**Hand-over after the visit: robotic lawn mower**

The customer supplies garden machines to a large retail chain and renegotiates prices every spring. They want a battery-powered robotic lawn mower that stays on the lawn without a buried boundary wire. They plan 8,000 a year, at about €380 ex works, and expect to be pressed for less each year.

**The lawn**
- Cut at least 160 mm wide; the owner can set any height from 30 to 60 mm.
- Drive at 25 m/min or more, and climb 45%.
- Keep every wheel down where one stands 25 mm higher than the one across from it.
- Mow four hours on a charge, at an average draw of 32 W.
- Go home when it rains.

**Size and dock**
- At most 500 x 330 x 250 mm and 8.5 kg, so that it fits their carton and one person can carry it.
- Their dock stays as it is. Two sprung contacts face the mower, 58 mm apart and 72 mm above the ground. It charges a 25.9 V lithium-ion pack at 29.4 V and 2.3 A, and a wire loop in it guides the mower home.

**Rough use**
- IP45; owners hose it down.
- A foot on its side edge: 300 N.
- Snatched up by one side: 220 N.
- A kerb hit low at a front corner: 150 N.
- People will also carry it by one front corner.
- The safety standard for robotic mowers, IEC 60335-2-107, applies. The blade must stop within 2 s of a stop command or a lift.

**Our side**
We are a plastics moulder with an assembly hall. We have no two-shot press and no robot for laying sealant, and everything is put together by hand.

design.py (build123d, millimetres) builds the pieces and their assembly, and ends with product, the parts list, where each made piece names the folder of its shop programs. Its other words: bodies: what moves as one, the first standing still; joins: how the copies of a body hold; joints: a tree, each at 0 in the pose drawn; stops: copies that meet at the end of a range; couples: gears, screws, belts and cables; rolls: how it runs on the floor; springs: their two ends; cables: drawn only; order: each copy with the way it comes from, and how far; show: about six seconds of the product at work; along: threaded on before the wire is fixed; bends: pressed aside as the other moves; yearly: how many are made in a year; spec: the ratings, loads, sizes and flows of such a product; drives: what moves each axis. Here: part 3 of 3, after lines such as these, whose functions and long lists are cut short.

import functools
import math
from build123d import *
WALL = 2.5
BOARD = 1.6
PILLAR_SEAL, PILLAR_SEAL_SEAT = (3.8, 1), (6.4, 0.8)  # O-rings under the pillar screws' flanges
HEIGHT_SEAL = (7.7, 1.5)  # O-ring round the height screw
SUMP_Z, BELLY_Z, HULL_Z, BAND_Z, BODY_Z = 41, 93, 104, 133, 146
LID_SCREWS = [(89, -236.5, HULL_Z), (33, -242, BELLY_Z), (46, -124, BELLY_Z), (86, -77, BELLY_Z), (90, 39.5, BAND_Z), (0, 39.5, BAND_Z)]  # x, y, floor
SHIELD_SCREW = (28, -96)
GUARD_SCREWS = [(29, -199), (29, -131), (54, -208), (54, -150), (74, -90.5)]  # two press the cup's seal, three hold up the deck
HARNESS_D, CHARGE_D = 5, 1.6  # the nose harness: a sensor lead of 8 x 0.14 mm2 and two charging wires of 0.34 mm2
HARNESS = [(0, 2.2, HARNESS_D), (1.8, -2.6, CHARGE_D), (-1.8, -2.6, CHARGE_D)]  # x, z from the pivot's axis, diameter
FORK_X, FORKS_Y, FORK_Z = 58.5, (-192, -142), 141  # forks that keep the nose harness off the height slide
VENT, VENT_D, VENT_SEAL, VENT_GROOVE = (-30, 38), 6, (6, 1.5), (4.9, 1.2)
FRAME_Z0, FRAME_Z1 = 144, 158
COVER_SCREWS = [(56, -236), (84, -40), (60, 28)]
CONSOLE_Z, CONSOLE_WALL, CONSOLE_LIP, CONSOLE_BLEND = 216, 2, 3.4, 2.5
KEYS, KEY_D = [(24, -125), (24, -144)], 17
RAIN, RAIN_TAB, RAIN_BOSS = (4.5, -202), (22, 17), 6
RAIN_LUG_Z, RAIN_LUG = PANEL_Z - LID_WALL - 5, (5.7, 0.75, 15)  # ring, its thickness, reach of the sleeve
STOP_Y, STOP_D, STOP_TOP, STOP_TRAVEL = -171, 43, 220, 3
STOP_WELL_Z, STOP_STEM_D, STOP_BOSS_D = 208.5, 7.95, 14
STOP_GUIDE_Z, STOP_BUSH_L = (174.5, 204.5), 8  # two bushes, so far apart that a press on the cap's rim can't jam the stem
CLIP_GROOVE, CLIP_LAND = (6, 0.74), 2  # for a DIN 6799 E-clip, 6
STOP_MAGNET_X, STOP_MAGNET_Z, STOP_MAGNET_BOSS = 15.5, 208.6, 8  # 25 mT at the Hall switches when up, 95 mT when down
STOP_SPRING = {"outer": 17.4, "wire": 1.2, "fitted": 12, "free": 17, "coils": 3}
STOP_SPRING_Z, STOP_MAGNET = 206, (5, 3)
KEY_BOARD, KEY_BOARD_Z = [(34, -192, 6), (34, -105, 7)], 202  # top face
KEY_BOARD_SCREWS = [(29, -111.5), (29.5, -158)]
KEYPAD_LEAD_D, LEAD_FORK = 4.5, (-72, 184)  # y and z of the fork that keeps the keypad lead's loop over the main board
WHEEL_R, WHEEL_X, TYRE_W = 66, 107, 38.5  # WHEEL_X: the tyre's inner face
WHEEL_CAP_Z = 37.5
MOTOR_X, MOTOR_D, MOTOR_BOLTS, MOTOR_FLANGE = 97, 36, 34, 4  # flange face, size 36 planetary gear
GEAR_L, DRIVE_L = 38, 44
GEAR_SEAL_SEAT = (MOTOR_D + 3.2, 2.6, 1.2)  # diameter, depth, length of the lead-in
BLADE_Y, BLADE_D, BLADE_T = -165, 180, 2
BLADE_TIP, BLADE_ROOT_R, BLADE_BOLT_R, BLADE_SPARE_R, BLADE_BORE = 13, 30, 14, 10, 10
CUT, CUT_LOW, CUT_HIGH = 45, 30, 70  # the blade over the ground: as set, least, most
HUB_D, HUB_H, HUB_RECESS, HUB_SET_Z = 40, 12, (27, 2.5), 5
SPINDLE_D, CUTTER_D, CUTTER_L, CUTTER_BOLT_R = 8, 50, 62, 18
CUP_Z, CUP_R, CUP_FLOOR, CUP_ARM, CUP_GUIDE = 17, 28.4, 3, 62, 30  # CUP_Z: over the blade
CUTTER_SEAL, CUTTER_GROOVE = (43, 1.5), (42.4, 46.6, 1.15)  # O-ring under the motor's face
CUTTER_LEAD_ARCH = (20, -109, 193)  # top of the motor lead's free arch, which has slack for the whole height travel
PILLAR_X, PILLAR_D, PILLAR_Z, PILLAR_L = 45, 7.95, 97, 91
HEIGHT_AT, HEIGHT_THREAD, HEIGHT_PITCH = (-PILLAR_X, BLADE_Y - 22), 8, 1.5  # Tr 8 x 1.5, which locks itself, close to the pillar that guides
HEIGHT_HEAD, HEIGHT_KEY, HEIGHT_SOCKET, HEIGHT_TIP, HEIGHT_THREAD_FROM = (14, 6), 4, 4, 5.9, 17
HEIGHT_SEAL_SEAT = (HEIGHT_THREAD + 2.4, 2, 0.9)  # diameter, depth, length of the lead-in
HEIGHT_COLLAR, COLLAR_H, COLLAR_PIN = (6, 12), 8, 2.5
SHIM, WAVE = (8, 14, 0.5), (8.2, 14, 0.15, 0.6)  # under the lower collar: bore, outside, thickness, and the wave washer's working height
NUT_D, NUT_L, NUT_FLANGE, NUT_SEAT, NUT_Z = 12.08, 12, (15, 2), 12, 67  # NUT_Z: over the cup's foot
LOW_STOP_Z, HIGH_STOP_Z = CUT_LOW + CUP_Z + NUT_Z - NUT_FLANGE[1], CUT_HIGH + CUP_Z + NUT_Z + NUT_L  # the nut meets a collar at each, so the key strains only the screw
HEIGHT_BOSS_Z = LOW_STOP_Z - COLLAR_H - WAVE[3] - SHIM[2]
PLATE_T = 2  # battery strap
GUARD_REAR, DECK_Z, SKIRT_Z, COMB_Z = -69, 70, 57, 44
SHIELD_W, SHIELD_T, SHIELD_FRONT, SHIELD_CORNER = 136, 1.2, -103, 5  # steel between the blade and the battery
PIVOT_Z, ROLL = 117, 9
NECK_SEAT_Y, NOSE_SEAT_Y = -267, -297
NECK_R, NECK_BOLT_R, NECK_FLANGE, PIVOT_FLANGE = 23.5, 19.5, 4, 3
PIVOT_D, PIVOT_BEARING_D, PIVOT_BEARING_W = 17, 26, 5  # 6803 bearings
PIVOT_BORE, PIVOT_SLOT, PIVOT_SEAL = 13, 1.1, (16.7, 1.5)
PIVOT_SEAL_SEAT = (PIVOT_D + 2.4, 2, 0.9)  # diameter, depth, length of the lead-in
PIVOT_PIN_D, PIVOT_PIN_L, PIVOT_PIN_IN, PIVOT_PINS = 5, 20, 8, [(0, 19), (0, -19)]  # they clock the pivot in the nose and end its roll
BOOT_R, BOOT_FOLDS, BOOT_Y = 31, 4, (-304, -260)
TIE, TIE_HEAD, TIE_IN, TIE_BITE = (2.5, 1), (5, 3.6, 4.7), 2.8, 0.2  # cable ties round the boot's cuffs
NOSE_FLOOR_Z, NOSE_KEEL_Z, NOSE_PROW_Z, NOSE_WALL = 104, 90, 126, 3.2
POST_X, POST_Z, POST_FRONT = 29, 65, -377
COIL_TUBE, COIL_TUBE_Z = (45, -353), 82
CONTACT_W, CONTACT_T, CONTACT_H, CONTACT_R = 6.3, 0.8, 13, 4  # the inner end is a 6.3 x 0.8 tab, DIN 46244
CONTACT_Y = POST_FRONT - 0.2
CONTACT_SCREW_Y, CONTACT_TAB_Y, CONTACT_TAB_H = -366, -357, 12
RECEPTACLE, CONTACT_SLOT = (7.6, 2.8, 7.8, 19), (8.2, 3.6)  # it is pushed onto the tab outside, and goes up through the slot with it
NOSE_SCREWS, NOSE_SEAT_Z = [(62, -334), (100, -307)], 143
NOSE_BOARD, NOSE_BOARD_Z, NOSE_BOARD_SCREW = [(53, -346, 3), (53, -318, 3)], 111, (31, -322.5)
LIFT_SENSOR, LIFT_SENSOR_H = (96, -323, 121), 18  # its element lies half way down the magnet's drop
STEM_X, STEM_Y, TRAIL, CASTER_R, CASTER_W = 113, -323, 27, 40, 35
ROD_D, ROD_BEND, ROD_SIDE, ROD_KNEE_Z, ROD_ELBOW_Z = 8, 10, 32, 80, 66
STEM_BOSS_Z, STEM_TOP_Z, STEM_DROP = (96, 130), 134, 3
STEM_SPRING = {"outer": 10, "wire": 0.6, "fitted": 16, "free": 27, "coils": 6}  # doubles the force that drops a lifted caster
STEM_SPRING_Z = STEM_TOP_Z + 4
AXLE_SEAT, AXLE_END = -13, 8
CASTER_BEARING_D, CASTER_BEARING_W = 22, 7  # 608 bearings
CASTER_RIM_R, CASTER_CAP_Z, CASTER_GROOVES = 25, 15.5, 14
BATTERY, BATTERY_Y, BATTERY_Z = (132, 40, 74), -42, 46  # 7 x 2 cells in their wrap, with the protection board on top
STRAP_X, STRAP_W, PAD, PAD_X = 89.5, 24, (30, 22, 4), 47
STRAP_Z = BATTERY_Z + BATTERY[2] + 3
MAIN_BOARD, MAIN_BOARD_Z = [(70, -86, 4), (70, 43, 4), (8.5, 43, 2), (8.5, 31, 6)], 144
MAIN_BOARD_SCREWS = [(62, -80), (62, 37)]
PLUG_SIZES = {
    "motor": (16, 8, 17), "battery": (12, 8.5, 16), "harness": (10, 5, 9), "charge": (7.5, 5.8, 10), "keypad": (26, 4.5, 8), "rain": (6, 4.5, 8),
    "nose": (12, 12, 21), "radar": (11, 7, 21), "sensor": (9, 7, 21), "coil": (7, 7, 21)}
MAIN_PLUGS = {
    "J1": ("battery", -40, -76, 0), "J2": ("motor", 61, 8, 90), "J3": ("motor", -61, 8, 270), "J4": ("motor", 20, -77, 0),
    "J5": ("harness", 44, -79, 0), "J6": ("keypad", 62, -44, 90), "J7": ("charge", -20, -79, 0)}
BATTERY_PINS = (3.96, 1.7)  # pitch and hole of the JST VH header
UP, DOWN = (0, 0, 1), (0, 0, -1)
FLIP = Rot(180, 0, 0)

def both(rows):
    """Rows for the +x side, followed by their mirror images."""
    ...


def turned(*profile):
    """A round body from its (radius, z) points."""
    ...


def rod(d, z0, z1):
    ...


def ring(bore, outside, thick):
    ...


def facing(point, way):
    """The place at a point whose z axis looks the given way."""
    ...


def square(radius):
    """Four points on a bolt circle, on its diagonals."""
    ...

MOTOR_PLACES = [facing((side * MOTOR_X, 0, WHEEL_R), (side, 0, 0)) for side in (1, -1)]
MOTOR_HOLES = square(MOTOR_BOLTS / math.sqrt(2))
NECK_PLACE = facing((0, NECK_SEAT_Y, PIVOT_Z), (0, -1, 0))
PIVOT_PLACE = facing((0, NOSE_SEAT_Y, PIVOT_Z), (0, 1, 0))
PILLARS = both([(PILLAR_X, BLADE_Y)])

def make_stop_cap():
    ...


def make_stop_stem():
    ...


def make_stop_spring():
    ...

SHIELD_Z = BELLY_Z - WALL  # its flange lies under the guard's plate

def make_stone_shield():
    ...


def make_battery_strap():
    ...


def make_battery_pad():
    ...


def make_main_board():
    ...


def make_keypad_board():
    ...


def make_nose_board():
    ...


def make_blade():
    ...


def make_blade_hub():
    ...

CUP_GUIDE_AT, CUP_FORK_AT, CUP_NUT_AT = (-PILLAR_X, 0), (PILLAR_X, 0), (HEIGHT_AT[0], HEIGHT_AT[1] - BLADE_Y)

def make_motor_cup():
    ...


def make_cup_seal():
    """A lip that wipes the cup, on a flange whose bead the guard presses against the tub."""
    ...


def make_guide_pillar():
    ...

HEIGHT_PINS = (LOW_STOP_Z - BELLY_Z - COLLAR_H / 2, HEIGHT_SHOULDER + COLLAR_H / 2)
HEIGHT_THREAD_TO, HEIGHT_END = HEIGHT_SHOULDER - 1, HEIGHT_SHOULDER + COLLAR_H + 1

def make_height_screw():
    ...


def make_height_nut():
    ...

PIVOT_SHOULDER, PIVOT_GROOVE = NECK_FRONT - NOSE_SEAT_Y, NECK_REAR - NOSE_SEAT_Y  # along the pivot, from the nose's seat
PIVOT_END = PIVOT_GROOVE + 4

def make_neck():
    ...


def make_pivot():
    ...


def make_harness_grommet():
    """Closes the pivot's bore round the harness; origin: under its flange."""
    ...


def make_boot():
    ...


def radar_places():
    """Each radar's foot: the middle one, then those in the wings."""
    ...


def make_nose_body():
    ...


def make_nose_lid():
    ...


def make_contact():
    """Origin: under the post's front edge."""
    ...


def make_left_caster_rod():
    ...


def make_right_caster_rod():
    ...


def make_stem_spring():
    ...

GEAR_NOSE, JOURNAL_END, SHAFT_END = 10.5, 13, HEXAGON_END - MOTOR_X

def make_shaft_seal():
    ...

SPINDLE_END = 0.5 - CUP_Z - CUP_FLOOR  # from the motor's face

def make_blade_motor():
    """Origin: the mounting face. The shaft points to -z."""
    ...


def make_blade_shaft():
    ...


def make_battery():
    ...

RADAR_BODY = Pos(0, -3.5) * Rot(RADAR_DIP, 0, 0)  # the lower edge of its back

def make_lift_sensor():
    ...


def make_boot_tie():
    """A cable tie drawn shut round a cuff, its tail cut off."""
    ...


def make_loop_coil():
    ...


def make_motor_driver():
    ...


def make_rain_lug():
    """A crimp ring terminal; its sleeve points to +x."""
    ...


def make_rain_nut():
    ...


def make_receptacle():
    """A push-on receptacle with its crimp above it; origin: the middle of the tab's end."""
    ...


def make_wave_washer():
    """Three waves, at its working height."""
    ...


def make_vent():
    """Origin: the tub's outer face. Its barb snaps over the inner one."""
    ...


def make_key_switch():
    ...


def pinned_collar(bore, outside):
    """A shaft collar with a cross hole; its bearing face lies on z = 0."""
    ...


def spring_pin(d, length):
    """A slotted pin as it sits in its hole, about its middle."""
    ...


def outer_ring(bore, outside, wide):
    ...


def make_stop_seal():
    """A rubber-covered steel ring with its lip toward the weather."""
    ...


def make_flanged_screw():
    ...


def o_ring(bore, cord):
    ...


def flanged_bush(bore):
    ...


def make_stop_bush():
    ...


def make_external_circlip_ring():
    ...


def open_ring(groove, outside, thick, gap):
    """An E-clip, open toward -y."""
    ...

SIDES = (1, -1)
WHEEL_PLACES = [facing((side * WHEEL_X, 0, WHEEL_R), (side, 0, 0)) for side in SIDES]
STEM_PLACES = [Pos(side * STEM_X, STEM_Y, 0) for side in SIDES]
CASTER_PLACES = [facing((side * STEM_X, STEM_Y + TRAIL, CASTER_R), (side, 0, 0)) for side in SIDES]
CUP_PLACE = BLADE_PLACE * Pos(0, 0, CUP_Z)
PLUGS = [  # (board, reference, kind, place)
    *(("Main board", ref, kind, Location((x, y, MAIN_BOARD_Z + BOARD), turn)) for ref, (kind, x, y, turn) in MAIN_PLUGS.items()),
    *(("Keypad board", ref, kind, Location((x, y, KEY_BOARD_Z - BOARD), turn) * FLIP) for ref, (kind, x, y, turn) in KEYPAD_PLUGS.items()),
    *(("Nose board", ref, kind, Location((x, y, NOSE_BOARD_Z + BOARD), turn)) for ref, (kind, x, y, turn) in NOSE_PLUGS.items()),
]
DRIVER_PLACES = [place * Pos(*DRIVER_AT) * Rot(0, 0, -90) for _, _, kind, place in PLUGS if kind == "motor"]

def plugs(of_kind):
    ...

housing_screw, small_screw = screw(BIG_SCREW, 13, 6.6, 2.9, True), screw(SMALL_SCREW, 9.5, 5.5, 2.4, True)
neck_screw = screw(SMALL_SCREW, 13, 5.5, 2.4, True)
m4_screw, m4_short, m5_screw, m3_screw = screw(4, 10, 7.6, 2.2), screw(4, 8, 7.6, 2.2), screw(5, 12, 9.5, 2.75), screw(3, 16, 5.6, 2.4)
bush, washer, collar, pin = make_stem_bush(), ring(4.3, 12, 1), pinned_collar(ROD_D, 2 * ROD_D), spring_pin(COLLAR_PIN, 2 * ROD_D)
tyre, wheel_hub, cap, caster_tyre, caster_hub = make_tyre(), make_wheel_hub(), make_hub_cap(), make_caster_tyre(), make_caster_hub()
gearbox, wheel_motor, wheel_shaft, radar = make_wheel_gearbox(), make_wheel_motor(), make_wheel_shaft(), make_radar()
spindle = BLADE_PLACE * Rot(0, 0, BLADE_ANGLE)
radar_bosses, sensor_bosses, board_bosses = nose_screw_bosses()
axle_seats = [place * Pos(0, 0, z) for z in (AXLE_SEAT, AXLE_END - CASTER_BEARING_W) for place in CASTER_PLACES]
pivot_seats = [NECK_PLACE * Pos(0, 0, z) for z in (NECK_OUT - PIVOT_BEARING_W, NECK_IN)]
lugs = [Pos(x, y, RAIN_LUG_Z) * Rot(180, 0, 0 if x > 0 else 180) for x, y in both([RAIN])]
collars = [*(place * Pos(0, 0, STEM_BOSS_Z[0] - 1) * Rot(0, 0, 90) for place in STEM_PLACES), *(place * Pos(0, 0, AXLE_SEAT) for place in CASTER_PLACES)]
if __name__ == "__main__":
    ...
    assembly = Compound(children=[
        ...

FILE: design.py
        Pos() * make_stone_shield(),  # Stone shield-1
        *[Pos(x, y, SHIELD_Z - SHIELD_T) * FLIP * housing_screw for x, y in both([SHIELD_SCREW])],  # Shield screw
        Pos(*VENT, BAND_Z) * make_vent(),  # Vent-1
        Pos(*VENT, BAND_Z - VENT_GROOVE[1] / 2) * o_ring(*VENT_SEAL),  # Vent seal-1

        Pos(0, STOP_Y) * make_stop_cap(),  # Stop cap-1
        Pos(0, STOP_Y, STOP_SPRING_Z) * make_stop_spring(),  # Stop spring-1
        Pos(0, STOP_Y, STOP_GUIDE_Z[1]) * make_stop_seal(),  # Stop seal-1
        *[Pos(x, STOP_Y, STOP_MAGNET_Z) * rod(STOP_MAGNET[0], 0, STOP_MAGNET[1]) for x in (STOP_MAGNET_X, -STOP_MAGNET_X)],  # Stop magnet
        Pos(0, STOP_Y) * make_stop_stem(),  # Stop stem-1
        *[Pos(0, STOP_Y, z) * make_stop_bush() for z in (STOP_GUIDE_Z[0], STOP_GUIDE_Z[1] - STOP_BUSH_L)],  # Stop bush
        Pos(0, STOP_Y, STOP_GUIDE_Z[0] - 0.7) * open_ring(CLIP_GROOVE[0], 12, 0.7, 5.26),  # Stop clip-1
        *[Pos(x, y, CONSOLE_Z) * m3_screw for x, y in both([RAIN])],  # Rain screw
        *[place * turned((1.5, 0), (2, 0), (2, -4), (1.5, -4)) for place in lugs],  # Rain insert
        *[place * make_rain_lug() for place in lugs],  # Rain lug
        *[place * Pos(0, 0, RAIN_LUG[1]) * Rot(0, 0, 30) * make_rain_nut() for place in lugs],  # Rain nut
        Pos(0, 0, KEY_BOARD_Z - BOARD) * make_keypad_board(),  # Keypad board-1
        *[Pos(x, y, KEY_BOARD_Z - BOARD) * FLIP * small_screw for x, y in both(KEY_BOARD_SCREWS)],  # Keypad board screw

        Pos(0, BATTERY_Y, BATTERY_Z) * make_battery(),  # Battery-1
        *[Pos(x, BATTERY_Y, STRAP_Z) * make_battery_pad() for x in (PAD_X, -PAD_X)],  # Battery pad
        Pos(0, BATTERY_Y, STRAP_Z) * make_battery_strap(),  # Battery strap-1
        *[Pos(x, BATTERY_Y, STRAP_Z + PLATE_T) * housing_screw for x in (STRAP_X, -STRAP_X)],  # Strap screw
        Pos(0, 0, MAIN_BOARD_Z) * make_main_board(),  # Main board-1
        *[Pos(x, y, MAIN_BOARD_Z + BOARD) * small_screw for x, y in both(MAIN_BOARD_SCREWS)],  # Main board screw
        *[Pos(x, y, KEY_BOARD_Z) * make_key_switch() for x, y in both(KEYS)],  # Key switch
        *[place * make_motor_driver() for place in DRIVER_PLACES],  # Motor driver
        *plugs("battery"),  # Battery plug
        *plugs("motor"),  # Motor plug
        *plugs("nose"),  # Nose plug
        *plugs("keypad"),  # Keypad plug
        *plugs("sensor"),  # Sensor plug
        *plugs("coil"),  # Coil plug
        *plugs("charge"),  # Charge plug
        *plugs("harness"),  # Harness plug
        *plugs("radar"),  # Radar plug
        *plugs("rain"),  # Rain plug

        *[place * gearbox for place in MOTOR_PLACES],  # Wheel gearbox
        *[place * wheel_motor for place in MOTOR_PLACES],  # Wheel motor
        *[place * wheel_shaft for place in MOTOR_PLACES],  # Wheel shaft
        *[place * Pos(0, 0, GEAR_NOSE) * FLIP * make_shaft_seal() for place in MOTOR_PLACES],  # Shaft seal
        *[place * Pos(0, 0, -GEAR_SEAL_SEAT[1] / 2) * o_ring(35.6, 2) for place in MOTOR_PLACES],  # Gearbox seal
        *[place * Pos(x, y, MOTOR_FLANGE) * housing_screw for place in MOTOR_PLACES for x, y in MOTOR_HOLES],  # Gearbox screw
        *[place * wheel_hub for place in WHEEL_PLACES],  # Wheel hub
        *[place * tyre for place in WHEEL_PLACES],  # Tyre
        *[place * Pos(0, 0, SHAFT_END + 3) * ring(5.3, 15, 1) for place in MOTOR_PLACES],  # Wheel washer
        *[place * Pos(0, 0, SHAFT_END + 4) * m5_screw for place in MOTOR_PLACES],  # Wheel screw
        *[place * Pos(0, 0, WHEEL_CAP_Z) * cap for place in WHEEL_PLACES],  # Hub cap

        CUP_PLACE * make_motor_cup(),  # Motor cup-1
        Pos(0, BLADE_Y, BELLY_Z) * make_cup_seal(),  # Cup seal-1
        CUP_PLACE * Pos(0, 0, CUP_FLOOR) * make_blade_motor(),  # Blade motor-1
        CUP_PLACE * Pos(0, 0, CUP_FLOOR - CUTTER_GROOVE[2] / 2) * o_ring(*CUTTER_SEAL),  # Blade motor seal-1
        spindle * Pos(0, 0, CUP_Z + CUP_FLOOR) * make_blade_shaft(),  # Blade shaft-1
        *[CUP_PLACE * Pos(x, y) * FLIP * m4_screw for x, y in square(CUTTER_BOLT_R)],  # Blade motor screw
        spindle * Pos(0, 0, BLADE_T) * make_blade_hub(),  # Blade hub-1
        spindle * facing((SPINDLE_D / 2 - 0.5 + 12, 0, BLADE_T + HUB_SET_Z), (1, 0, 0)) * turned((0, 0), (2, 0), (2, -11.5), (1.5, -12), (0, -12)),  # Hub set screw-1
        spindle * make_blade(),  # Blade-1
        *[spindle * Pos(x, y) * FLIP * m4_screw for x, y in square(BLADE_BOLT_R)],  # Blade screw
        spindle * Pos(0, 0, -1) * washer,  # Hub washer-1
        spindle * Pos(0, 0, -1) * FLIP * m4_short,  # Hub screw-1
        *[Pos(x, y, PILLAR_Z) * make_guide_pillar() for x, y in PILLARS],  # Guide pillar
        *[CUP_PLACE * Pos(*CUP_GUIDE_AT) * end * flanged_bush(8) for end in (Pos(0, 0, CUP_ARM) * FLIP, Pos(0, 0, CUP_ARM + CUP_GUIDE))],  # Guide bush
        *[Pos(x, y, BELLY_Z) * FLIP * make_flanged_screw() for x, y in PILLARS],  # Pillar screw
        *[Pos(x, y, BELLY_Z + PILLAR_SEAL_SEAT[1] / 2) * o_ring(*PILLAR_SEAL) for x, y in PILLARS],  # Pillar seal
        Pos(*HEIGHT_AT, BELLY_Z) * make_height_screw(),  # Height screw-1
        Pos(*HEIGHT_AT, BELLY_Z + HEIGHT_SEAL_SEAT[1] / 2) * o_ring(*HEIGHT_SEAL),  # Height screw seal-1
        Pos(*HEIGHT_AT, HEIGHT_BOSS_Z) * ring(*SHIM),  # Thrust shim-1
        Pos(*HEIGHT_AT, HEIGHT_BOSS_Z + SHIM[2]) * make_wave_washer(),  # Wave washer-1
        Pos(*HEIGHT_AT, LOW_STOP_Z) * collar,  # Thrust collar-1
        facing((*HEIGHT_AT, BELLY_Z + HEIGHT_PINS[0]), (0, 1, 0)) * pin,  # Thrust pin-1
        Pos(*HEIGHT_AT, CUT + CUP_Z + NUT_Z) * make_height_nut(),  # Height nut-1
        Pos(*HEIGHT_AT, HIGH_STOP_Z) * FLIP * pinned_collar(*HEIGHT_COLLAR),  # Height collar-1
        facing((*HEIGHT_AT, BELLY_Z + HEIGHT_PINS[1]), (0, 1, 0)) * spring_pin(COLLAR_PIN, HEIGHT_COLLAR[1]),  # Height pin-1

        NECK_PLACE * make_neck(),  # Neck-1
        *[NECK_PLACE * Pos(x, y, NECK_FLANGE) * neck_screw for x, y in square(NECK_BOLT_R)],  # Neck screw
        *[place * outer_ring(20.1, PIVOT_BEARING_D, PIVOT_BEARING_W) for place in pivot_seats],  # Pivot bearing outer
        *[place * ring(PIVOT_D, 19.9, PIVOT_BEARING_W) for place in pivot_seats],  # Pivot bearing inner
        facing((0, BOOT_Y[0], PIVOT_Z), (0, 1, 0)) * make_boot(),  # Boot-1
        *[facing((0, y, PIVOT_Z), (0, 1, 0)) * make_boot_tie() for y in (BOOT_Y[0] + TIE_IN, BOOT_Y[1] - TIE_IN)],  # Boot tie
        PIVOT_PLACE * make_pivot(),  # Pivot-1
        *[PIVOT_PLACE * Pos(x, y, PIVOT_PIN_L / 2 - PIVOT_PIN_IN) * spring_pin(PIVOT_PIN_D, PIVOT_PIN_L) for x, y in PIVOT_PINS],  # Pivot pin
        PIVOT_PLACE * Pos(0, 0, -PIVOT_SEAL_SEAT[1] / 2) * o_ring(*PIVOT_SEAL),  # Pivot seal-1
        PIVOT_PLACE * Pos(0, 0, PIVOT_END) * make_harness_grommet(),  # Harness grommet-1
        PIVOT_PLACE * Pos(0, 0, PIVOT_GROOVE + 0.05) * make_external_circlip_ring(),  # Pivot circlip-1
        *[PIVOT_PLACE * Pos(x, y, PIVOT_FLANGE) * neck_screw for x, y in square(NECK_BOLT_R)],  # Pivot screw

        Pos() * make_nose_body(),  # Nose body-1
        Pos() * make_nose_lid(),  # Nose lid-1
        *[Pos(x, y, NOSE_SEAT_Z - WALL) * FLIP * housing_screw for x, y in both(NOSE_SCREWS)],  # Nose screw
        *[Pos(side * POST_X, CONTACT_Y, POST_Z) * make_contact() for side in SIDES],  # Contact
        *[Pos(side * POST_X, CONTACT_SCREW_Y, POST_Z - CONTACT_T) * FLIP * small_screw for side in SIDES],  # Contact screw
        *[Pos(side * POST_X, CONTACT_TAB_Y + CONTACT_T / 2, POST_Z + CONTACT_TAB_H) * make_receptacle() for side in SIDES],  # Receptacle
        *[place * radar for place in radar_places()],  # Radar
        *[Pos(x, y, z + WALL) * small_screw for x, y, z in radar_bosses],  # Radar screw
        *[Pos(x, y, z) * Rot(0, 0, 0 if x > 0 else 180) * make_lift_sensor() for x, y, z in sensor_bosses],  # Lift sensor
        *[Pos(x, y, z + WALL) * small_screw for x, y, z in sensor_bosses],  # Lift sensor screw
        *[Pos(x, y, COIL_TUBE_Z + NOSE_WALL * 0.7) * make_loop_coil() for x, y in both([COIL_TUBE])],  # Loop coil
        Pos(0, 0, NOSE_BOARD_Z) * make_nose_board(),  # Nose board-1
        *[Pos(x, y, z + BOARD) * small_screw for x, y, z in board_bosses],  # Nose board screw

        STEM_PLACES[0] * make_left_caster_rod(),  # Left caster rod-1
        STEM_PLACES[1] * make_right_caster_rod(),  # Right caster rod-1
        *[place * end * bush for end in (Pos(0, 0, STEM_BOSS_Z[0]) * FLIP, Pos(0, 0, STEM_BOSS_Z[1])) for place in STEM_PLACES],  # Stem bush
        *[place * collar for place in collars],  # Rod collar
        *[place * facing((0, 0, -COLLAR_H / 2), (0, 1, 0)) * pin for place in collars],  # Collar pin
        *[place * Pos(0, 0, STEM_TOP_Z) * washer for place in STEM_PLACES],  # Stem washer
        *[place * Pos(0, 0, STEM_TOP_Z + 1) * ring(4.2, 12, 3) for place in STEM_PLACES],  # Lift magnet
        *[place * Pos(0, 0, STEM_SPRING_Z) * m4_screw for place in STEM_PLACES],  # Stem screw
        *[place * Pos(0, 0, STEM_SPRING_Z) * make_stem_spring() for place in STEM_PLACES],  # Stem spring
        *[place * caster_hub for place in CASTER_PLACES],  # Caster hub
        *[place * caster_tyre for place in CASTER_PLACES],  # Caster tyre
        *[place * outer_ring(12.7, CASTER_BEARING_D, CASTER_BEARING_W) for place in axle_seats],  # Caster bearing outer
        *[place * ring(ROD_D, 12.5, CASTER_BEARING_W) for place in axle_seats],  # Caster bearing inner
        *[place * Pos(0, 0, AXLE_END) * washer for place in CASTER_PLACES],  # Axle washer
        *[place * Pos(0, 0, AXLE_END + 1) * m4_short for place in CASTER_PLACES],  # Axle screw
        *[place * Pos(0, 0, CASTER_CAP_Z) * cap for place in CASTER_PLACES],  # Hub cap
    ])


def made(name, material, finish, **more):
    return {name: {"folder": name.lower().replace(" ", "_"), "material": material, "finish": finish, **more}}


def bought(what, *names, **more):
    return {name: {"bought": what, **more} for name in names}


def tapped(d, pitch, start, end):
    return {"male": False, "d": d, "pitch": pitch, "from": list(start), "to": list(end)}


def copies(name, *numbers):
    """The first n copies of a piece, or those that are listed."""
    return [f"{name}-{k}" for k in (numbers if len(numbers) > 1 else range(1, numbers[0] + 1))]


BLACK, WHITE, RUBBER = "#1c1d20 plastic", "#f1f1ee plastic", "black rubber"
GEAR_MOTOR = "brushless planetary gear motor 36 mm, 24 V 30 W, 71:1, 68 rpm, 3 N m, Hall sensors, flange and hexagon output"
BLADE_MOTOR = "brushless motor 50 x 62, 24 V 60 W, 4200 rpm, 0.135 N m, 2 ohm, Hall sensors, sealed ball bearings"
PIVOT_BEARING, CASTER_BEARING = "sealed ball bearing 6803-2RS, 17 x 26 x 5", "sealed ball bearing 608-2RS, 8 x 22 x 7"
BEARING_STEEL = {"material": "bearing steel 100Cr6", "finish": "steel"}

PIECES = {
    **made("Tub", "PP-GF30", BLACK), **made("Frame", "PP-GF30", BLACK), **made("Lid", "ASA", WHITE), **made("Cover", "ASA", WHITE),
    **made("Gasket", "silicone", "grey rubber"), **made("Keypad", "silicone", "#35363b rubber"), **made("Guard", "PP-GF30", BLACK),
    **made("Stop cap", "ASA", "#c8202a plastic"), **made("Stop spring", "stainless steel 304", "stainless steel"), **made("Stop stem", "stainless steel 303", "stainless steel"),
    **made("Main board", "FR4", "green"), **made("Keypad board", "FR4", "green"), **made("Nose board", "FR4", "green"),
    **made("Battery strap", "galvanised steel DX51D", "zinc steel"), **made("Battery pad", "foam", "dark grey foam"), **made("Stone shield", "stainless steel 304", "stainless steel"),
    **made("Wheel hub", "PA6-GF30", BLACK), **made("Tyre", "rubber NR", RUBBER), **made("Hub cap", "PP", BLACK),
    **made("Motor cup", "PA6-GF30", BLACK), **made("Cup seal", "rubber EPDM", RUBBER),
    **made("Blade hub", "aluminium 6061-T6", "aluminium", threads=[*(tapped(4, 0.7, (x, y, 0), (x, y, HUB_H)) for x, y in square(BLADE_BOLT_R)), tapped(4, 0.7, (HUB_D / 2, 0, HUB_SET_Z), (SPINDLE_D / 2, 0, HUB_SET_Z))]),
    **made("Blade", "stainless spring steel 301", "stainless steel"),
    **made("Guide pillar", "stainless steel 303", "stainless steel"),
    **made("Height screw", "stainless steel 304", "stainless steel", threads=[{**tapped(HEIGHT_THREAD, HEIGHT_PITCH, (0, 0, HEIGHT_THREAD_FROM), (0, 0, HEIGHT_THREAD_TO)), "male": True}]),
    **made("Height nut", "brass C360", "brass", threads=[tapped(HEIGHT_THREAD, HEIGHT_PITCH, (0, 0, -NUT_FLANGE[1]), (0, 0, NUT_L))]),
    **made("Neck", "PA6-GF30", BLACK), **made("Boot", "rubber EPDM", RUBBER), **made("Pivot", "stainless steel 303", "stainless steel"), **made("Harness grommet", "rubber EPDM", RUBBER),
    **made("Nose body", "ASA", BLACK), **made("Nose lid", "ASA", BLACK), **made("Contact", "stainless steel 304", "stainless steel"),
    **made("Left caster rod", "stainless steel 304", "stainless steel"), **made("Right caster rod", "stainless steel 304", "stainless steel"),
    **made("Stem bush", "acetal (POM)", BLACK), **made("Stem spring", "stainless steel 304", "stainless steel"),
    **made("Caster hub", "PA6-GF30", BLACK), **made("Caster tyre", "rubber EPDM", RUBBER),

    **bought(GEAR_MOTOR, "Wheel gearbox", material="steel and aluminium", finish="steel", grams=320),
    **bought(GEAR_MOTOR, "Wheel motor", material="steel and copper", finish="zinc steel", grams=245),
    **bought(GEAR_MOTOR, "Wheel shaft", material="steel C45", finish="steel", grams=44, threads=[tapped(5, 0.8, (0, 0, SHAFT_END), (0, 0, SHAFT_END - 12))]),
    **bought(BLADE_MOTOR, "Blade motor", material="aluminium, steel and copper", finish="aluminium", grams=540, threads=[tapped(4, 0.7, (x, y, 0), (x, y, 8)) for x, y in square(CUTTER_BOLT_R)]),
    **bought(BLADE_MOTOR, "Blade shaft", material="stainless steel", finish="steel", grams=22, threads=[tapped(4, 0.7, (0, 0, SPINDLE_END), (0, 0, SPINDLE_END + 8))]),
    **bought("lithium-ion battery pack 25.9 V 5 Ah, 14 cells 18650, with protection board, thermistor and fuse", "Battery", material="lithium-ion cells", finish="#2468c8 plastic", grams=780),
    **bought("24 GHz radar sensor module, potted, on an angled foot, RS-485, 5 V 0.4 W", "Radar", material="potted board", finish="dark grey plastic", grams=14),
    **bought("bipolar Hall latch in a screw-on case, 5 V", "Lift sensor", material="PA6", finish="black plastic", grams=2),
    **bought("pick-up coil 100 mH on a ferrite drum 10 x 14", "Loop coil", material="ferrite and copper", finish="copper", grams=5),
    **bought("snap-in membrane vent for a 6 mm hole, IP67", "Vent", material="PP", finish="black plastic", grams=0.4),
    **bought("brushless motor driver chip MCT8316ZT, 40 V 8 A, with Hall commutation and current limit, VQFN-40", "Motor driver", material="epoxy", finish="black plastic", grams=0.1),
    **bought("tact switch 6 x 6 x 4.3, 2.6 N", "Key switch", material="PA6", finish="black plastic", grams=0.3),
    **bought("JST VH header and plug, 3 ways, 10 A", "Battery plug", material="PA6", finish="white plastic", grams=3),
    **bought("Micro-Fit header and plug, 8 ways, 5 A", "Motor plug", material="PA6", finish="black plastic", grams=3),
    **bought("JST JWPF sealed header and plug, 8 ways, IPX7", "Nose plug", material="PBT", finish="white plastic", grams=2.4),
    **bought("JST JWPF sealed header and plug, 4 ways, IPX7", "Radar plug", material="PBT", finish="white plastic", grams=1.3),
    **bought("JST JWPF sealed header and plug, 3 ways, IPX7", "Sensor plug", material="PBT", finish="white plastic", grams=1.1),
    **bought("JST JWPF sealed header and plug, 2 ways, IPX7", "Coil plug", material="PBT", finish="white plastic", grams=0.9),
    **bought("JST PHD header and plug, 8 ways", "Harness plug", material="PA6", finish="white plastic", grams=0.7),
    **bought("JST PH header and plug, 12 ways", "Keypad plug", material="PA6", finish="white plastic", grams=1.2),
    **bought("JST PH header and plug, 2 ways", "Rain plug", material="PA6", finish="white plastic", grams=0.3),
    **bought("insulated ring lug 3.2, 0.1-0.5 mm2, crimped on a 0.22 mm2 lead", "Rain lug", material="copper, tinned", finish="tin", grams=0.5),
    **bought("push-on receptacle 6.3 x 0.8, DIN 46247, with detent, 0.3-0.8 mm2", "Receptacle", material="phosphor bronze, tinned", finish="tin", grams=0.7),
    **bought("JST XH header and plug, 2 ways, 3 A", "Charge plug", material="PA6", finish="white plastic", grams=0.5),
    **bought("rotary shaft seal 15 x 24 x 7, type AS, nbr", "Shaft seal", material="rubber", finish=RUBBER, grams=4.3),
    **bought("flanged plain bush 8 x 10 x 7.5, flange 15, plastic", "Guide bush", material="filled pa6 with solid lubricant", finish="dark grey plastic", grams=0.45),
    **bought("plain sleeve bush 8 x 10 x 8, plastic", "Stop bush", material="filled pa6 with solid lubricant", finish="dark grey plastic", grams=0.33),
    **bought("shim ring DIN 988 8 x 14 x 0.5, stainless", "Thrust shim", material="stainless steel", finish="stainless steel", grams=0.4),
    **bought("wave spring washer 8 x 14 x 0.15, for 8 mm shaft, 25 N", "Wave washer", material="spring steel", finish="bright steel", grams=0.12, flexible=True),
    **bought("shaft collar 8 x 16 x 8, cross hole 2.5, with bearing face", "Rod collar", "Thrust collar", material="stainless steel", finish="blackened steel", grams=8.5),
    **bought("shaft collar 6 x 12 x 8, cross hole 2.5, with bearing face", "Height collar", material="stainless steel", finish="blackened steel", grams=4.9),
    **bought("slotted spring pin ISO 8752 2.5 x 12, stainless", "Height pin", material="stainless spring steel", finish="stainless steel", grams=0.28),
    **bought("slotted spring pin ISO 8752 5 x 20, stainless", "Pivot pin", material="stainless spring steel", finish="stainless steel", grams=1.9),
    **bought("sealing ring G 8 x 12 x 3, nbr on a steel ring", "Stop seal", material="rubber", finish=RUBBER, grams=0.5),
    **bought("flanged button head screw M4 x 10, flange 9.4, stainless", "Pillar screw", material="stainless steel", finish="stainless steel", grams=1.6, threads=[{**tapped(4, 0.7, (0, 0, 0), (0, 0, -10)), "male": True}]),
    **bought("slotted spring pin ISO 8752 2.5 x 16, stainless", "Collar pin", "Thrust pin", material="stainless spring steel", finish="stainless steel", grams=0.37),
    **bought("shaft circlip DIN 471 17 x 1, groove 16.2 x 1.1", "Pivot circlip", material="spring steel", finish="blackened spring steel", grams=0.833, flexible=True),
    **bought("cable tie 2.5 x 200, nylon, 80 N, black, UV-stabilised", "Boot tie", material="pa66", finish="black plastic", grams=0.54, flexible=True),
    **bought("ring magnet 12 x 4 x 3, magnetised along, neodymium", "Lift magnet", material="neodymium", finish="nickel", grams=2.3),
    **bought("large washer ISO7093 M4, 12 x 1, stainless", "Hub washer", "Stem washer", "Axle washer", material="stainless steel", finish="stainless steel", grams=0.8),
    **bought("large washer ISO7093 M5, 15 x 1, stainless", "Wheel washer", material="stainless steel", finish="stainless steel", grams=1.2),
    **bought("TAPPING 3.5x13", "Lid screw", "Cover screw", "Guard screw", "Shield screw", "Strap screw", "Gearbox screw", "Nose screw", finish="stainless steel"),
    **bought("TAPPING 2.9x9.5", "Keypad board screw", "Main board screw", "Nose board screw", "Contact screw", "Radar screw", "Lift sensor screw", finish="stainless steel"),
    **bought("TAPPING 2.9x13", "Neck screw", "Pivot screw", finish="stainless steel"),
    **bought("ISO7380 M4x10", "Blade motor screw", "Blade screw", "Stem screw", finish="stainless steel"),
    **bought("ISO7380 M4x8", "Hub screw", "Axle screw", finish="stainless steel"),
    **bought("ISO7380 M5x12", "Wheel screw", finish="stainless steel"), **bought("ISO7045 M3x16", "Rain screw", finish="stainless steel"), **bought("ISO4032 M3", "Rain nut", finish="stainless steel"),
    **bought("ISO4026 M4x12", "Hub set screw", finish="stainless steel"), **bought("INSERT M3x4", "Rain insert"), **bought("MAGNET 5x3", "Stop magnet"),
    **bought("DIN6799 6", "Stop clip"), **bought("ORING 43x1.5", "Blade motor seal"), **bought("ORING 16.7x1.5", "Pivot seal"), **bought("ORING 3.8x1", "Pillar seal"),
    **bought("ORING 7.7x1.5", "Height screw seal"), **bought("ORING 35.6x2", "Gearbox seal"), **bought("ORING 3.3x1", "Screw seal"), **bought("ORING 6x1.5", "Vent seal"),
    **bought(PIVOT_BEARING, "Pivot bearing outer", **BEARING_STEEL, grams=5.3), **bought(PIVOT_BEARING, "Pivot bearing inner", **BEARING_STEEL, grams=2.7),
    **bought(CASTER_BEARING, "Caster bearing outer", **BEARING_STEEL, grams=8.5), **bought(CASTER_BEARING, "Caster bearing inner", **BEARING_STEEL, grams=3.5),
}


def plugs_on(board):
    """The copies of the headers that a board carries."""
    kinds = [kind for _, _, kind, _ in PLUGS]
    return [f"{kind.capitalize()} plug-{kinds[:k + 1].count(kind)}" for k, (on, _, kind, _) in enumerate(PLUGS) if on == board]


def put(names, way=None, travel=25):
    step = {"put": [names] if isinstance(names, str) else names}
    return {**step, "from": list(way), "travel": travel} if way else step


def group(name, *steps):
    return {"group": name, "steps": list(steps)}


def bearing(name, k):
    return [f"{name} bearing outer-{k}", f"{name} bearing inner-{k}"]


def board_group(board, way, *steps):
    return group(board, put(f"{board}-1"), put(plugs_on(board), way), *steps)


FRONT, REAR = (0, -1, 0), (0, 1, 0)
HANDS = [(1, "left", 1), (2, "right", -1)]  # copy number, name, side

BODIES = {
    "chassis": ["Tub-1"],
    "carrier": ["Motor cup-1", "Blade motor-1", "Blade motor seal-1", "Height nut-1", *copies("Blade motor screw", 4), *copies("Guide bush", 2)],
    "blade": ["Blade shaft-1", "Blade hub-1", "Hub set screw-1", "Blade-1", "Hub washer-1", "Hub screw-1", *copies("Blade screw", 4)],
    "height screw": ["Height screw-1", "Height collar-1", "Height pin-1", "Thrust collar-1", "Thrust pin-1"],
    "stop button": ["Stop cap-1", "Stop stem-1", "Stop clip-1", *copies("Stop magnet", 2)],
    "nose": [
        "Nose body-1", "Nose lid-1", "Pivot-1", "Pivot seal-1", "Harness grommet-1", "Pivot circlip-1", "Nose board-1", *plugs_on("Nose board"),
        *(name for piece, count in (
            ("Pivot bearing inner", 2), ("Pivot pin", 2), ("Pivot screw", 4), ("Nose screw", 4), ("Contact", 2), ("Contact screw", 2), ("Radar", 3), ("Radar screw", 6),
            ("Lift sensor", 2), ("Lift sensor screw", 2), ("Loop coil", 2), ("Nose board screw", 2), ("Stem bush", 4), ("Stem spring", 2), ("Receptacle", 2)) for name in copies(piece, count))],
}

JOINTS = [
    {"name": "cutting height", "type": "slide", "on": "chassis", "moves": "carrier", "at": [-PILLAR_X, BLADE_Y, CUT + CUP_Z + CUP_ARM], "axis": UP, "range": [CUT_LOW - CUT, CUT_HIGH - CUT], "holds_by": ["Height screw-1", "Height nut-1"]},
    {"name": "height key", "type": "hinge", "on": "chassis", "moves": "height screw", "at": [*HEIGHT_AT, BELLY_Z], "axis": DOWN, "range": [360 * (cut - CUT) / HEIGHT_PITCH for cut in (CUT_LOW, CUT_HIGH)]},
    {"name": "blade", "type": "hinge", "on": "carrier", "moves": "blade", "at": [0, BLADE_Y, CUT + CUP_Z], "axis": UP},
    {"name": "stop", "type": "slide", "on": "chassis", "moves": "stop button", "at": [0, STOP_Y, STOP_WELL_Z], "axis": DOWN, "range": [0, STOP_TRAVEL]},
    {"name": "nose roll", "type": "hinge", "on": "chassis", "moves": "nose", "at": [0, NECK_SEAT_Y, PIVOT_Z], "axis": REAR, "range": [-ROLL, ROLL], "holds_by": "load", "lifted": True},
]
JOINS = [
    ["Vent-1", "Tub-1", "snap"], ["Height nut-1", "Motor cup-1", "press"], ["Height pin-1", "Height screw-1", "press"], ["Thrust pin-1", "Height screw-1", "press"],
    ["Stop seal-1", "Lid-1", "press"], ["Stop cap-1", "Stop stem-1", "overmould"], ["Harness grommet-1", "Pivot-1", "press"],
    ["Keypad-1", "Lid-1", "press"],
    ["Boot-1", "Tub-1", "press"],  # its front cuff is tied to the nose in the same way, and the folds twist as the nose rocks
    # Thread locker, on every machine screw that turns or shakes
    *([name, "Blade hub-1", "glue"] for name in (*copies("Blade screw", 4), "Hub set screw-1")), ["Hub screw-1", "Blade shaft-1", "glue"],
    *([name, "Blade motor-1", "glue"] for name in copies("Blade motor screw", 4)),
    *([name, "Boot-1", "clamp"] for name in copies("Boot tie", 2)),
    *([name, "Motor cup-1", "press"] for name in copies("Guide bush", 2)),
    *([name, "Lid-1", "press"] for name in copies("Stop bush", 2)),
    *([name, "Nose body-1", "press"] for name in copies("Stem bush", 4)),
    *([name, "Main board-1", "solder"] for name in copies("Motor driver", 3)),
    *([name, "Keypad board-1", "solder"] for name in copies("Key switch", 4)),
    *([name, f"{board}-1", "solder"] for board in ("Main board", "Keypad board", "Nose board") for name in plugs_on(board)),
]
WHEEL_ORDER, GEAR_ORDER, ROD_ORDER, CASTER_ORDER = [], [], [], []
for k, hand, side in HANDS:
    out, rod_copy, axle = (side, 0, 0), f"{hand.capitalize()} caster rod-1", [side * STEM_X, STEM_Y + TRAIL, CASTER_R]
    BODIES[f"{hand} wheel"] = [f"{name}-{k}" for name in ("Wheel shaft", "Wheel hub", "Tyre", "Wheel washer", "Wheel screw", "Hub cap")]
    BODIES[f"{hand} caster"] = [rod_copy, *(f"{name}-{k}" for name in ("Stem washer", "Lift magnet", "Stem screw", "Axle washer", "Axle screw")), *(f"{name}-{n}" for name in ("Rod collar", "Collar pin", "Caster bearing inner") for n in (k, k + 2))]
    BODIES[f"{hand} caster wheel"] = [f"Caster hub-{k}", f"Caster tyre-{k}", f"Hub cap-{k + 2}", *copies("Caster bearing outer", k, k + 2)]
    JOINTS += [
        {"name": f"{hand} wheel", "type": "hinge", "on": "chassis", "moves": f"{hand} wheel", "at": [side * MOTOR_X, 0, WHEEL_R], "axis": [1, 0, 0]},
        {"name": f"{hand} swivel", "type": "turn-slide", "on": "nose", "moves": f"{hand} caster", "at": [side * STEM_X, STEM_Y, STEM_BOSS_Z[0]], "axis": UP, "range": {"slide": [-STEM_DROP, 0]}, "holds_by": "load", "lifted": True},
        {"name": f"{hand} caster wheel", "type": "hinge", "on": f"{hand} caster", "moves": f"{hand} caster wheel", "at": axle, "axis": [1, 0, 0]},
    ]
    JOINS += [
        [f"Tyre-{k}", f"Wheel hub-{k}", "press"], [f"Hub cap-{k}", f"Wheel hub-{k}", "snap"], [f"Hub cap-{k + 2}", f"Caster hub-{k}", "snap"],
        [f"Caster tyre-{k}", f"Caster hub-{k}", "overmould"], [f"Shaft seal-{k}", f"Wheel gearbox-{k}", "press"], [f"Pivot bearing outer-{k}", "Neck-1", "press"],
        [f"Stop magnet-{k}", "Stop cap-1", "glue"], [f"Loop coil-{k}", "Nose body-1", "glue"], [f"Battery pad-{k}", "Battery strap-1", "glue"], [f"Pivot pin-{k}", "Pivot-1", "press"],
        [f"Receptacle-{k}", f"Contact-{k}", "press"],
        [f"Rain insert-{k}", "Lid-1", "press"],  # set hot, so that the plastic flows into its knurl
        *([f"{name}-{k}", into, "glue"] for name, into in (  # thread locker, which also seals the rain screws
            ("Wheel screw", f"Wheel shaft-{k}"), ("Stem screw", rod_copy), ("Axle screw", rod_copy), ("Pillar screw", f"Guide pillar-{k}"), ("Rain screw", f"Rain insert-{k}"))),
        *([f"Caster bearing outer-{n}", f"Caster hub-{k}", "press"] for n in (k, k + 2)),
        *([f"Collar pin-{n}", rod_copy, "press"] for n in (k, k + 2)),
    ]
    GEAR_ORDER += [
        group(f"{hand} drive", put([f"Wheel gearbox-{k}", f"Wheel motor-{k}", f"Wheel shaft-{k}"]), put(f"Shaft seal-{k}", out), put(f"Gearbox seal-{k}", (-side, 0, 0), 90)),
        put(f"@{hand} drive", out, 100), put(copies("Gearbox screw", *range(4 * k - 3, 4 * k + 1)), out),
    ]
    WHEEL_ORDER += [
        group(f"{hand} wheel", put(f"Wheel hub-{k}"), put(f"Tyre-{k}", (-side, 0, 0), 45)),
        put(f"@{hand} wheel", out, 40), put(f"Wheel washer-{k}", out), put(f"Wheel screw-{k}", out, 35), put(f"Hub cap-{k}", out),
    ]
    ROD_ORDER += [
        group(f"{hand} rod", put(rod_copy), put(f"Rod collar-{k}", UP, 55), put(f"Collar pin-{k}", out), put(f"Rod collar-{k + 2}", out, 35), put(f"Collar pin-{k + 2}", DOWN)),
        put(f"@{hand} rod", DOWN, 55), put(f"Stem washer-{k}", UP, 35), put(f"Lift magnet-{k}", UP, 35), put(f"Stem screw-{k}", UP, 35), put(f"Stem spring-{k}", UP),
    ]
    CASTER_ORDER += [  # the tyre is cured onto its hub in the mould, not pushed on
        group(f"{hand} caster wheel", put(f"Caster hub-{k}"), put(f"Caster tyre-{k}", out, 40), put(bearing("Caster", k), (-side, 0, 0)), put(bearing("Caster", k + 2), out)),
        put(f"@{hand} caster wheel", out, 40), put(f"Axle washer-{k}", out), put(f"Axle screw-{k}", out), put(f"Hub cap-{k + 2}", out),
    ]

LID_SCREW_COUNT = len(both(LID_SCREWS))
SCREW_SEALS = copies("Screw seal", LID_SCREW_COUNT + len(both(COVER_SCREWS)))
ORDER = [
    put("Tub-1"), group("vent", put("Vent-1"), put("Vent seal-1", UP)), put("@vent", DOWN), put(copies("Guide pillar", 2), UP, 80), put(copies("Pillar seal", 2), DOWN), put(copies("Pillar screw", 2), DOWN),
    put("Height screw seal-1", DOWN), put("Height screw-1", DOWN, 95), put("Thrust shim-1", UP, 85), put("Wave washer-1", UP, 85), put("Thrust collar-1", UP, 85), put("Thrust pin-1", FRONT),
    group(
        "carrier", put("Motor cup-1"), put("Guide bush-1", DOWN), put("Guide bush-2", UP), put("Height nut-1", DOWN),
        put("Blade motor seal-1", UP, 95), put(["Blade motor-1", "Blade shaft-1"], UP, 95), put(copies("Blade motor screw", 4), DOWN)),
    put("@carrier", UP, 150), put("Height collar-1", UP), put("Height pin-1", FRONT),
    *GEAR_ORDER,
    put("Battery-1", UP, 130), group("strap", put("Battery strap-1"), put(copies("Battery pad", 2), DOWN)), put("@strap", UP, 65), put(copies("Strap screw", 2), UP, 70),
    group("neck", put("Neck-1"), put(bearing("Pivot", 1), FRONT), put(bearing("Pivot", 2), REAR)),
    put("@neck", FRONT), put(copies("Neck screw", 4), FRONT, 35),
    group("boot", put("Boot-1"), put("Boot tie-1", FRONT), put("Boot tie-2", REAR)), put("@boot", FRONT, 50),
    board_group("Nose board", UP),
    group(
        "nose", put("Nose body-1"), put(copies("Stem bush", 2), DOWN), put(copies("Stem bush", 3, 4), UP, 40),
        *(step for k, hand, _ in HANDS for step in (group(f"{hand} contact", put(f"Contact-{k}"), put(f"Receptacle-{k}", UP)), put(f"@{hand} contact", DOWN, 30))),
        put(copies("Contact screw", 2), DOWN), put(copies("Loop coil", 2), UP, 70),
        group("pivot", put("Pivot-1"), put(copies("Pivot pin", 2), REAR), put("Pivot seal-1", FRONT), put("Harness grommet-1", REAR)), put("@pivot", REAR), put(copies("Pivot screw", 4), REAR, 45),
        put(copies("Radar", 3), UP, 40), put(copies("Radar screw", 6), UP, 45), *ROD_ORDER,
        put(copies("Lift sensor", 2), UP, 35), put(copies("Lift sensor screw", 2), UP, 35), put("@Nose board", UP, 50), put(copies("Nose board screw", 2), UP, 50),
        put("Nose lid-1", UP), put(copies("Nose screw", 4), DOWN, 60)),
    put("@nose", FRONT, 50), {"put": ["Pivot circlip-1"], "path": [[0, 20, 0], [0, 0, 70]]},
    board_group("Main board", UP, put(copies("Motor driver", 3), UP)), put("@Main board", UP, 35), put(copies("Main board screw", 4), UP, 40),
    put("Frame-1", UP, 40),
    board_group("Keypad board", DOWN, put(copies("Key switch", 4), UP)),
    group(
        "top", put("Lid-1"), put(copies("Rain insert", 2), DOWN, 55), put("Stop bush-1", DOWN), put("Stop bush-2", UP), put("Keypad-1", UP), put("Stop seal-1", UP), put("Stop spring-1", UP),
        group("stop cap", put("Stop stem-1"), put("Stop cap-1", UP), put(copies("Stop magnet", 2), DOWN)), put("@stop cap", UP, 50), put("Stop clip-1", REAR),
        put(SCREW_SEALS[LID_SCREW_COUNT:], UP, 45), put("Cover-1", UP, 55), put(copies("Cover screw", 6), DOWN, 50),
        put(copies("Rain screw", 2), UP), put(copies("Rain lug", 2), DOWN, 50), put(copies("Rain nut", 2), DOWN, 50),
        put("@Keypad board", DOWN, 50), put(copies("Keypad board screw", 4), DOWN, 55), put("Gasket-1", DOWN)),
    put(SCREW_SEALS[:LID_SCREW_COUNT], UP), put("@top", UP, 40), put(copies("Lid screw", LID_SCREW_COUNT), DOWN, 90),
    put("Cup seal-1", DOWN, 55), put("Guard-1", DOWN, 75), put(copies("Guard screw", 2 * len(GUARD_SCREWS)), DOWN, 40), put("Stone shield-1", DOWN, 55), put(copies("Shield screw", 2), DOWN, 40),
    put("Blade hub-1", DOWN), put("Hub set screw-1", (1, 1, 0)), put("Blade-1", DOWN), put(copies("Blade screw", 4), DOWN), put("Hub washer-1", DOWN), put("Hub screw-1", DOWN),
    *WHEEL_ORDER, *CASTER_ORDER,
]


def cable(d, finish, *points):
    return {"d": d, "finish": finish, "through": [[body, list(point), list(way)] for body, point, way in points]}


def plug_end(board, reference, along=0):
    """Where a lead enters a plug."""
    kind, place = next((kind, place) for on, ref, kind, place in PLUGS if (on, ref) == (board, reference))
    return "nose" if board == "Nose board" else "chassis", tuple((place * Pos(along, 0, PLUG_SIZES[kind][2])).position), UP if board == "Keypad board" else DOWN


def leaving(end):
    body, point, way = end
    return body, point, tuple(-Vector(way))


def through_neck(k, fork_x, fork_z):
    """The way of one of the nose harness's leads: through the pivot, round the height slide and into both forks."""
    x, z, _ = HARNESS[k]
    return [
        ("nose", (x, -317, PIVOT_Z + z), REAR), ("nose", (x, -303, PIVOT_Z + z), REAR), ("chassis", (x, -255, PIVOT_Z + z), REAR), ("chassis", (29, -223 - x, 130 + z), (1, 0.4, 0.4)),
        *(("chassis", (FORK_X + fork_x, y, FORK_Z + fork_z), REAR) for y in FORKS_Y)]


def radar_lead(k):
    """Where a radar's lead leaves its back."""
    back = Plane(radar_places()[k] * RADAR_BODY * Pos(0, 0, 14))
    return "nose", tuple(back.origin), tuple(back.y_dir)


# Electrics
# 25.9 V, 10 A fuse: battery -> AWG 16 wires -> J1 of the main board. The ON/OFF key or the dock switches the logic's supply on, and the processor holds it; off, the pack feeds nothing.
# Charge, 29.4 V 2.3 A from the dock's charger: contacts -> 0.34 mm2 wires -> J7 -> shunt -> switch -> diode -> battery. The processor senses the dock, and charges between 0 and 45 C until the current has fallen off.
# Motor rail, 25.9 V, 6 A rated and 9.3 A peak, through Q1. Each of the stop button's two Hall switches clears a latch that only the START key sets again.
# Either latch shorts all windings at once, which stops the blade in 1.2 s; after about 2.4 s one opens Q1 and the other shuts the bridges, whatever the processor does. It reads both latches and the rail.
# Either lift sensor brakes the blade by the same gate. The inertial sensor stops it when the mower is tilted or turned over.
# The processor then locks the blade off until START is pressed with the mower upright and both casters bearing weight.
# Wheel motors, 1.5 A each, and blade motor, 2.9 A: one MCT8316ZT bridge each (8 A, 0.1 ohm), which limits them to 2.1 A and 5 A; the processor reads each one's current, speed and fault line.
# Their 8-core leads have three phases (wheels 0.34 mm2, blade 0.5 mm2) and 5 x 0.14 mm2 for the Hall sensors.
# 5 V 1 A from a step-down converter: Hall sensors; radars on one RS-485 bus, lift sensors and coil amplifier by the 8-core sensor lead. The harness's plugs pass through the pivot.
# 3.3 V 0.3 A: processor, radio, inertial sensor and stop latches; keys, lamps, stop switches and rain screws by the 12-core keypad lead, whose loop lets the lid rise 150 mm.
# The nose sheds rain and drains at keel, posts and coil tubes; its board is dip-coated up to its sealed headers, thin cores are sleeved to 1.5 mm in the plugs' seals, and its sensors are potted. The sealed room ends at the harness grommet.
CUTTER_TOP = CUT + CUP_Z + CUP_FLOOR + CUTTER_L
CABLES = [
    cable(6, "black rubber", ("carrier", (14, BLADE_Y + 14, CUTTER_TOP), UP), ("carrier", (14, BLADE_Y + 14, CUTTER_TOP + 10), UP), ("chassis", CUTTER_LEAD_ARCH, REAR), plug_end("Main board", "J4")),
    cable(
        KEYPAD_LEAD_D, "grey rubber", leaving(plug_end("Keypad board", "J1")), ("chassis", (0, -95, 177.5), REAR), ("chassis", (0, *LEAD_FORK), REAR), ("chassis", (-28, -32, 184), REAR),
        ("chassis", (-2, 0, 180), (1, 0, 0)), ("chassis", (46, -26, 174), (0.7, -0.7, -0.1)), plug_end("Main board", "J6")),
    cable(
        HARNESS_D, "black rubber", leaving(plug_end("Nose board", "J1")), ("nose", (15.5, -334.5, 150), (-1, 0.1, 0)), ("nose", (0, -333, 134.5), DOWN), *through_neck(0, 0, 2.5),
        ("chassis", (FORK_X - 0.5, -122, 152), (0, 1, 0.9)), ("chassis", (48, -96, 171), (-0.3, 1, 0)), plug_end("Main board", "J5")),
    cable(3, "grey rubber", radar_lead(0), ("nose", (-7, -350, 147), (-0.6, 1, -0.3)), plug_end("Nose board", "J2")),
]
for along, d, colour in ((-BATTERY_PINS[0], 2.8, "red"), (0, 2.8, "black"), (BATTERY_PINS[0], 1.6, "yellow")):
    x = MAIN_PLUGS["J1"][1] + along
    CABLES.append(cable(
        d, f"{colour} rubber", ("chassis", (x, BATTERY_Y - BATTERY[1] / 2, BATTERY_Z + BATTERY[2] - 4), FRONT), ("chassis", (x, -97, 146), UP), ("chassis", (x, -97, 162), UP), ("chassis", (x, -86.5, 172.5), REAR),
        plug_end("Main board", "J1", along)))
for k, hand, side in HANDS:
    CABLES += [
        cable(
            5, "black rubber", ("chassis", (side * (MOTOR_X - GEAR_L - DRIVE_L - 2), 0, WHEEL_R), (-side, 0, 0)), ("chassis", (-side * 4, side * 7, 84), (0, side * 0.2, 1)), ("chassis", (side * 25, side * 5 + 4, 110), (side, 0, 0.2)),
            ("chassis", (side * 93, 8, 146), UP), ("chassis", (side * 93, 8, 163), UP), ("chassis", (side * 77, 8, 179), (-side, 0, 0)), plug_end("Main board", f"J{k + 1}")),
        cable(
            CHARGE_D, "red rubber" if side > 0 else "black rubber", *(("nose", (side * POST_X, CONTACT_TAB_Y + CONTACT_T / 2, z), UP) for z in (POST_Z + CONTACT_TAB_H + RECEPTACLE[3] - RECEPTACLE[2], 113)),
            ("nose", (side * 19, -350.5, 122), (-side, 0.3, 0)), ("nose", (side * 3, -335, 115), (0, 1, -0.1)), *through_neck(k, side * 1.2, -1.2),
            ("chassis", (FORK_X + side * 1.2, -122, 140), REAR), ("chassis", (42, -106 + side * 1.2, 141), (-1, 0, 0)), ("chassis", (-6, -104 + side * 1.2, 146), (-1, 0, 0.3)),
            ("chassis", (-20 + side * 1.25, -88, 165), REAR), plug_end("Main board", "J7", side * 1.25)),
        cable(3, "grey rubber", radar_lead(k), ("nose", (side * 83, -327, 141), (-side, 0.3, 0.5)), ("nose", (side * 61, -324, 147), (-side, -0.15, 0)), plug_end("Nose board", f"J{k + 2}")),
        cable(2, "grey rubber", ("nose", (side * (LIFT_SENSOR[0] + 6), LIFT_SENSOR[1], LIFT_SENSOR[2] + LIFT_SENSOR_H), UP), ("nose", (side * 91, -319, 149), (-side, 0.1, 0)), ("nose", (side * 57, -319, 143), (-side, -0.1, -0.2)), plug_end("Nose board", f"J{k + 4}")),
        *(cable(
            1.4, f"{colour} rubber", *(("nose", (side * COIL_TUBE[0] + dx, COIL_TUBE[1], z), UP) for z in (COIL_TUBE_Z + 16, 134)), ("nose", (side * 38 + dx, -348 + side * dx / 2, 142), (-side, 0.5, 0)),
            plug_end("Nose board", f"J{k + 6}", dx / 2)) for colour, dx in (("white", 2), ("blue", -2))),
        cable(
            1.4, "white rubber", ("chassis", (side * (RAIN[0] + RAIN_LUG[2]), RAIN[1], RAIN_LUG_Z - 1.65), (side, 0, 0)), ("chassis", (side * 28, -200, 194), DOWN),
            ("chassis", (-26 if side < 0 else 0, -192 if side < 0 else -195, 185), REAR if side < 0 else (-1, 0.2, 0)), plug_end("Keypad board", "J2", side)),
    ]

product = {
    "name": "Robotic lawn mower",
    "yearly": 8000,
    "pieces": PIECES,
    "bodies": BODIES,
    "joins": JOINS,
    "joints": JOINTS,
    "stops": [
        {"joint": "cutting height", "at": CUT_LOW - CUT, "between": ["Height nut-1", "Thrust collar-1"]},
        {"joint": "cutting height", "at": CUT_HIGH - CUT, "between": ["Height nut-1", "Height collar-1"]},
        {"joint": "stop", "at": 0, "between": ["Stop clip-1", "Lid-1"]},
        {"joint": "stop", "at": STOP_TRAVEL, "between": ["Stop cap-1", "Lid-1"]},
        *({"joint": "nose roll", "at": angle, "between": ["Pivot pin-1", "Neck-1"]} for angle in (-ROLL, ROLL)),
        *({"joint": f"{hand} swivel.slide", "at": 0, "between": [f"Rod collar-{k}", f"Stem bush-{k}"]} for k, hand, _ in HANDS),
        *({"joint": f"{hand} swivel.slide", "at": -STEM_DROP, "between": [f"Stem washer-{k}", f"Stem bush-{k + 2}"]} for k, hand, _ in HANDS),
    ],
    "couples": [{"follows": "cutting height", "drive": "height key", "ratio": HEIGHT_PITCH / 360, "between": ["Height nut-1", "Height screw-1"]}],
    "springs": [
        {"copy": "Stop spring-1", "from": ["chassis", [0, STOP_Y, STOP_SPRING_Z]], "to": ["stop button", [0, STOP_Y, STOP_SPRING_Z + STOP_SPRING["fitted"]]]},
        *({"copy": f"Stem spring-{k}", "from": [f"{hand} caster", [side * STEM_X, STEM_Y, STEM_SPRING_Z]], "to": ["nose", [side * STEM_X, STEM_Y, STEM_SPRING_Z + STEM_SPRING["fitted"]]]} for k, hand, side in HANDS)],
    "drives": [
        *({"joint": f"{hand} wheel", "by": [f"Wheel gearbox-{k}", f"Wheel shaft-{k}"], "rated": 3, "peak": 4.5, "speed": 405} for k, hand, _ in HANDS),  # 28 m/min
        {"joint": "blade", "by": ["Blade motor-1", "Blade shaft-1"], "rated": 0.135, "peak": 0.23, "speed": 25200},  # 4,200 rpm; the peak is what the bridge's limit of 5 A gives
    ],
    "rolls": {"along": FRONT, "wheels": [pair for k, hand, _ in HANDS for pair in ([f"{hand} wheel", f"Tyre-{k}"], [f"{hand} caster wheel", f"Caster tyre-{k}"])]},
    "bends": [["Cup seal-1", "Motor cup-1"]],  # the lip follows the cup's draft
    "cables": CABLES,
    "order": ORDER,
    "show": [
        {"move": {"height key": -9 * 360}, "seconds": 1},
        {"move": {"blade": -1440, "roll": 450}, "seconds": 2.5, "steady": True},
        {"move": {"blade": -2160, "left swivel.turn": 180, "right swivel.turn": -180}, "seconds": 1},
        {"move": {"blade": -2880, "roll": 200}, "seconds": 1.3, "steady": True},
        {"move": {"stop": STOP_TRAVEL}, "seconds": 0.3},
        {"move": {"stop": 0}, "seconds": 0.3},
    ],
    "spec": {
        "size": [296, 453, 220], "grams": 7500, "volts": 25.9, "watts": 32, "ip": 45, "run_hours": 4,
        "work": [{"drive": "height key", "by": "hand", "out": "cutting height", "travel": CUT_HIGH - CUT_LOW, "newtons": 25}],
        "loads": [
            {"joint": "height key", "newton_metres": 4},  # a hand on the 4 mm key, against a stop
            {"joint": "nose roll", "newton_metres": 10},  # carried by one wing
            {"on": "Frame-1", "newtons": 220, "way": UP, "at": [105, -145, FRAME_Z1 - WALL]},  # snatched up by one handle
            {"on": "Guard-1", "newtons": 300, "way": DOWN, "at": [118, BLADE_Y, DECK_Z + 2]},  # a foot on the deck
            {"on": "Caster tyre-1", "newtons": 150, "way": REAR, "at": [STEM_X, STEM_Y + TRAIL - CASTER_R, CASTER_R]}],  # a kerb
    },
}
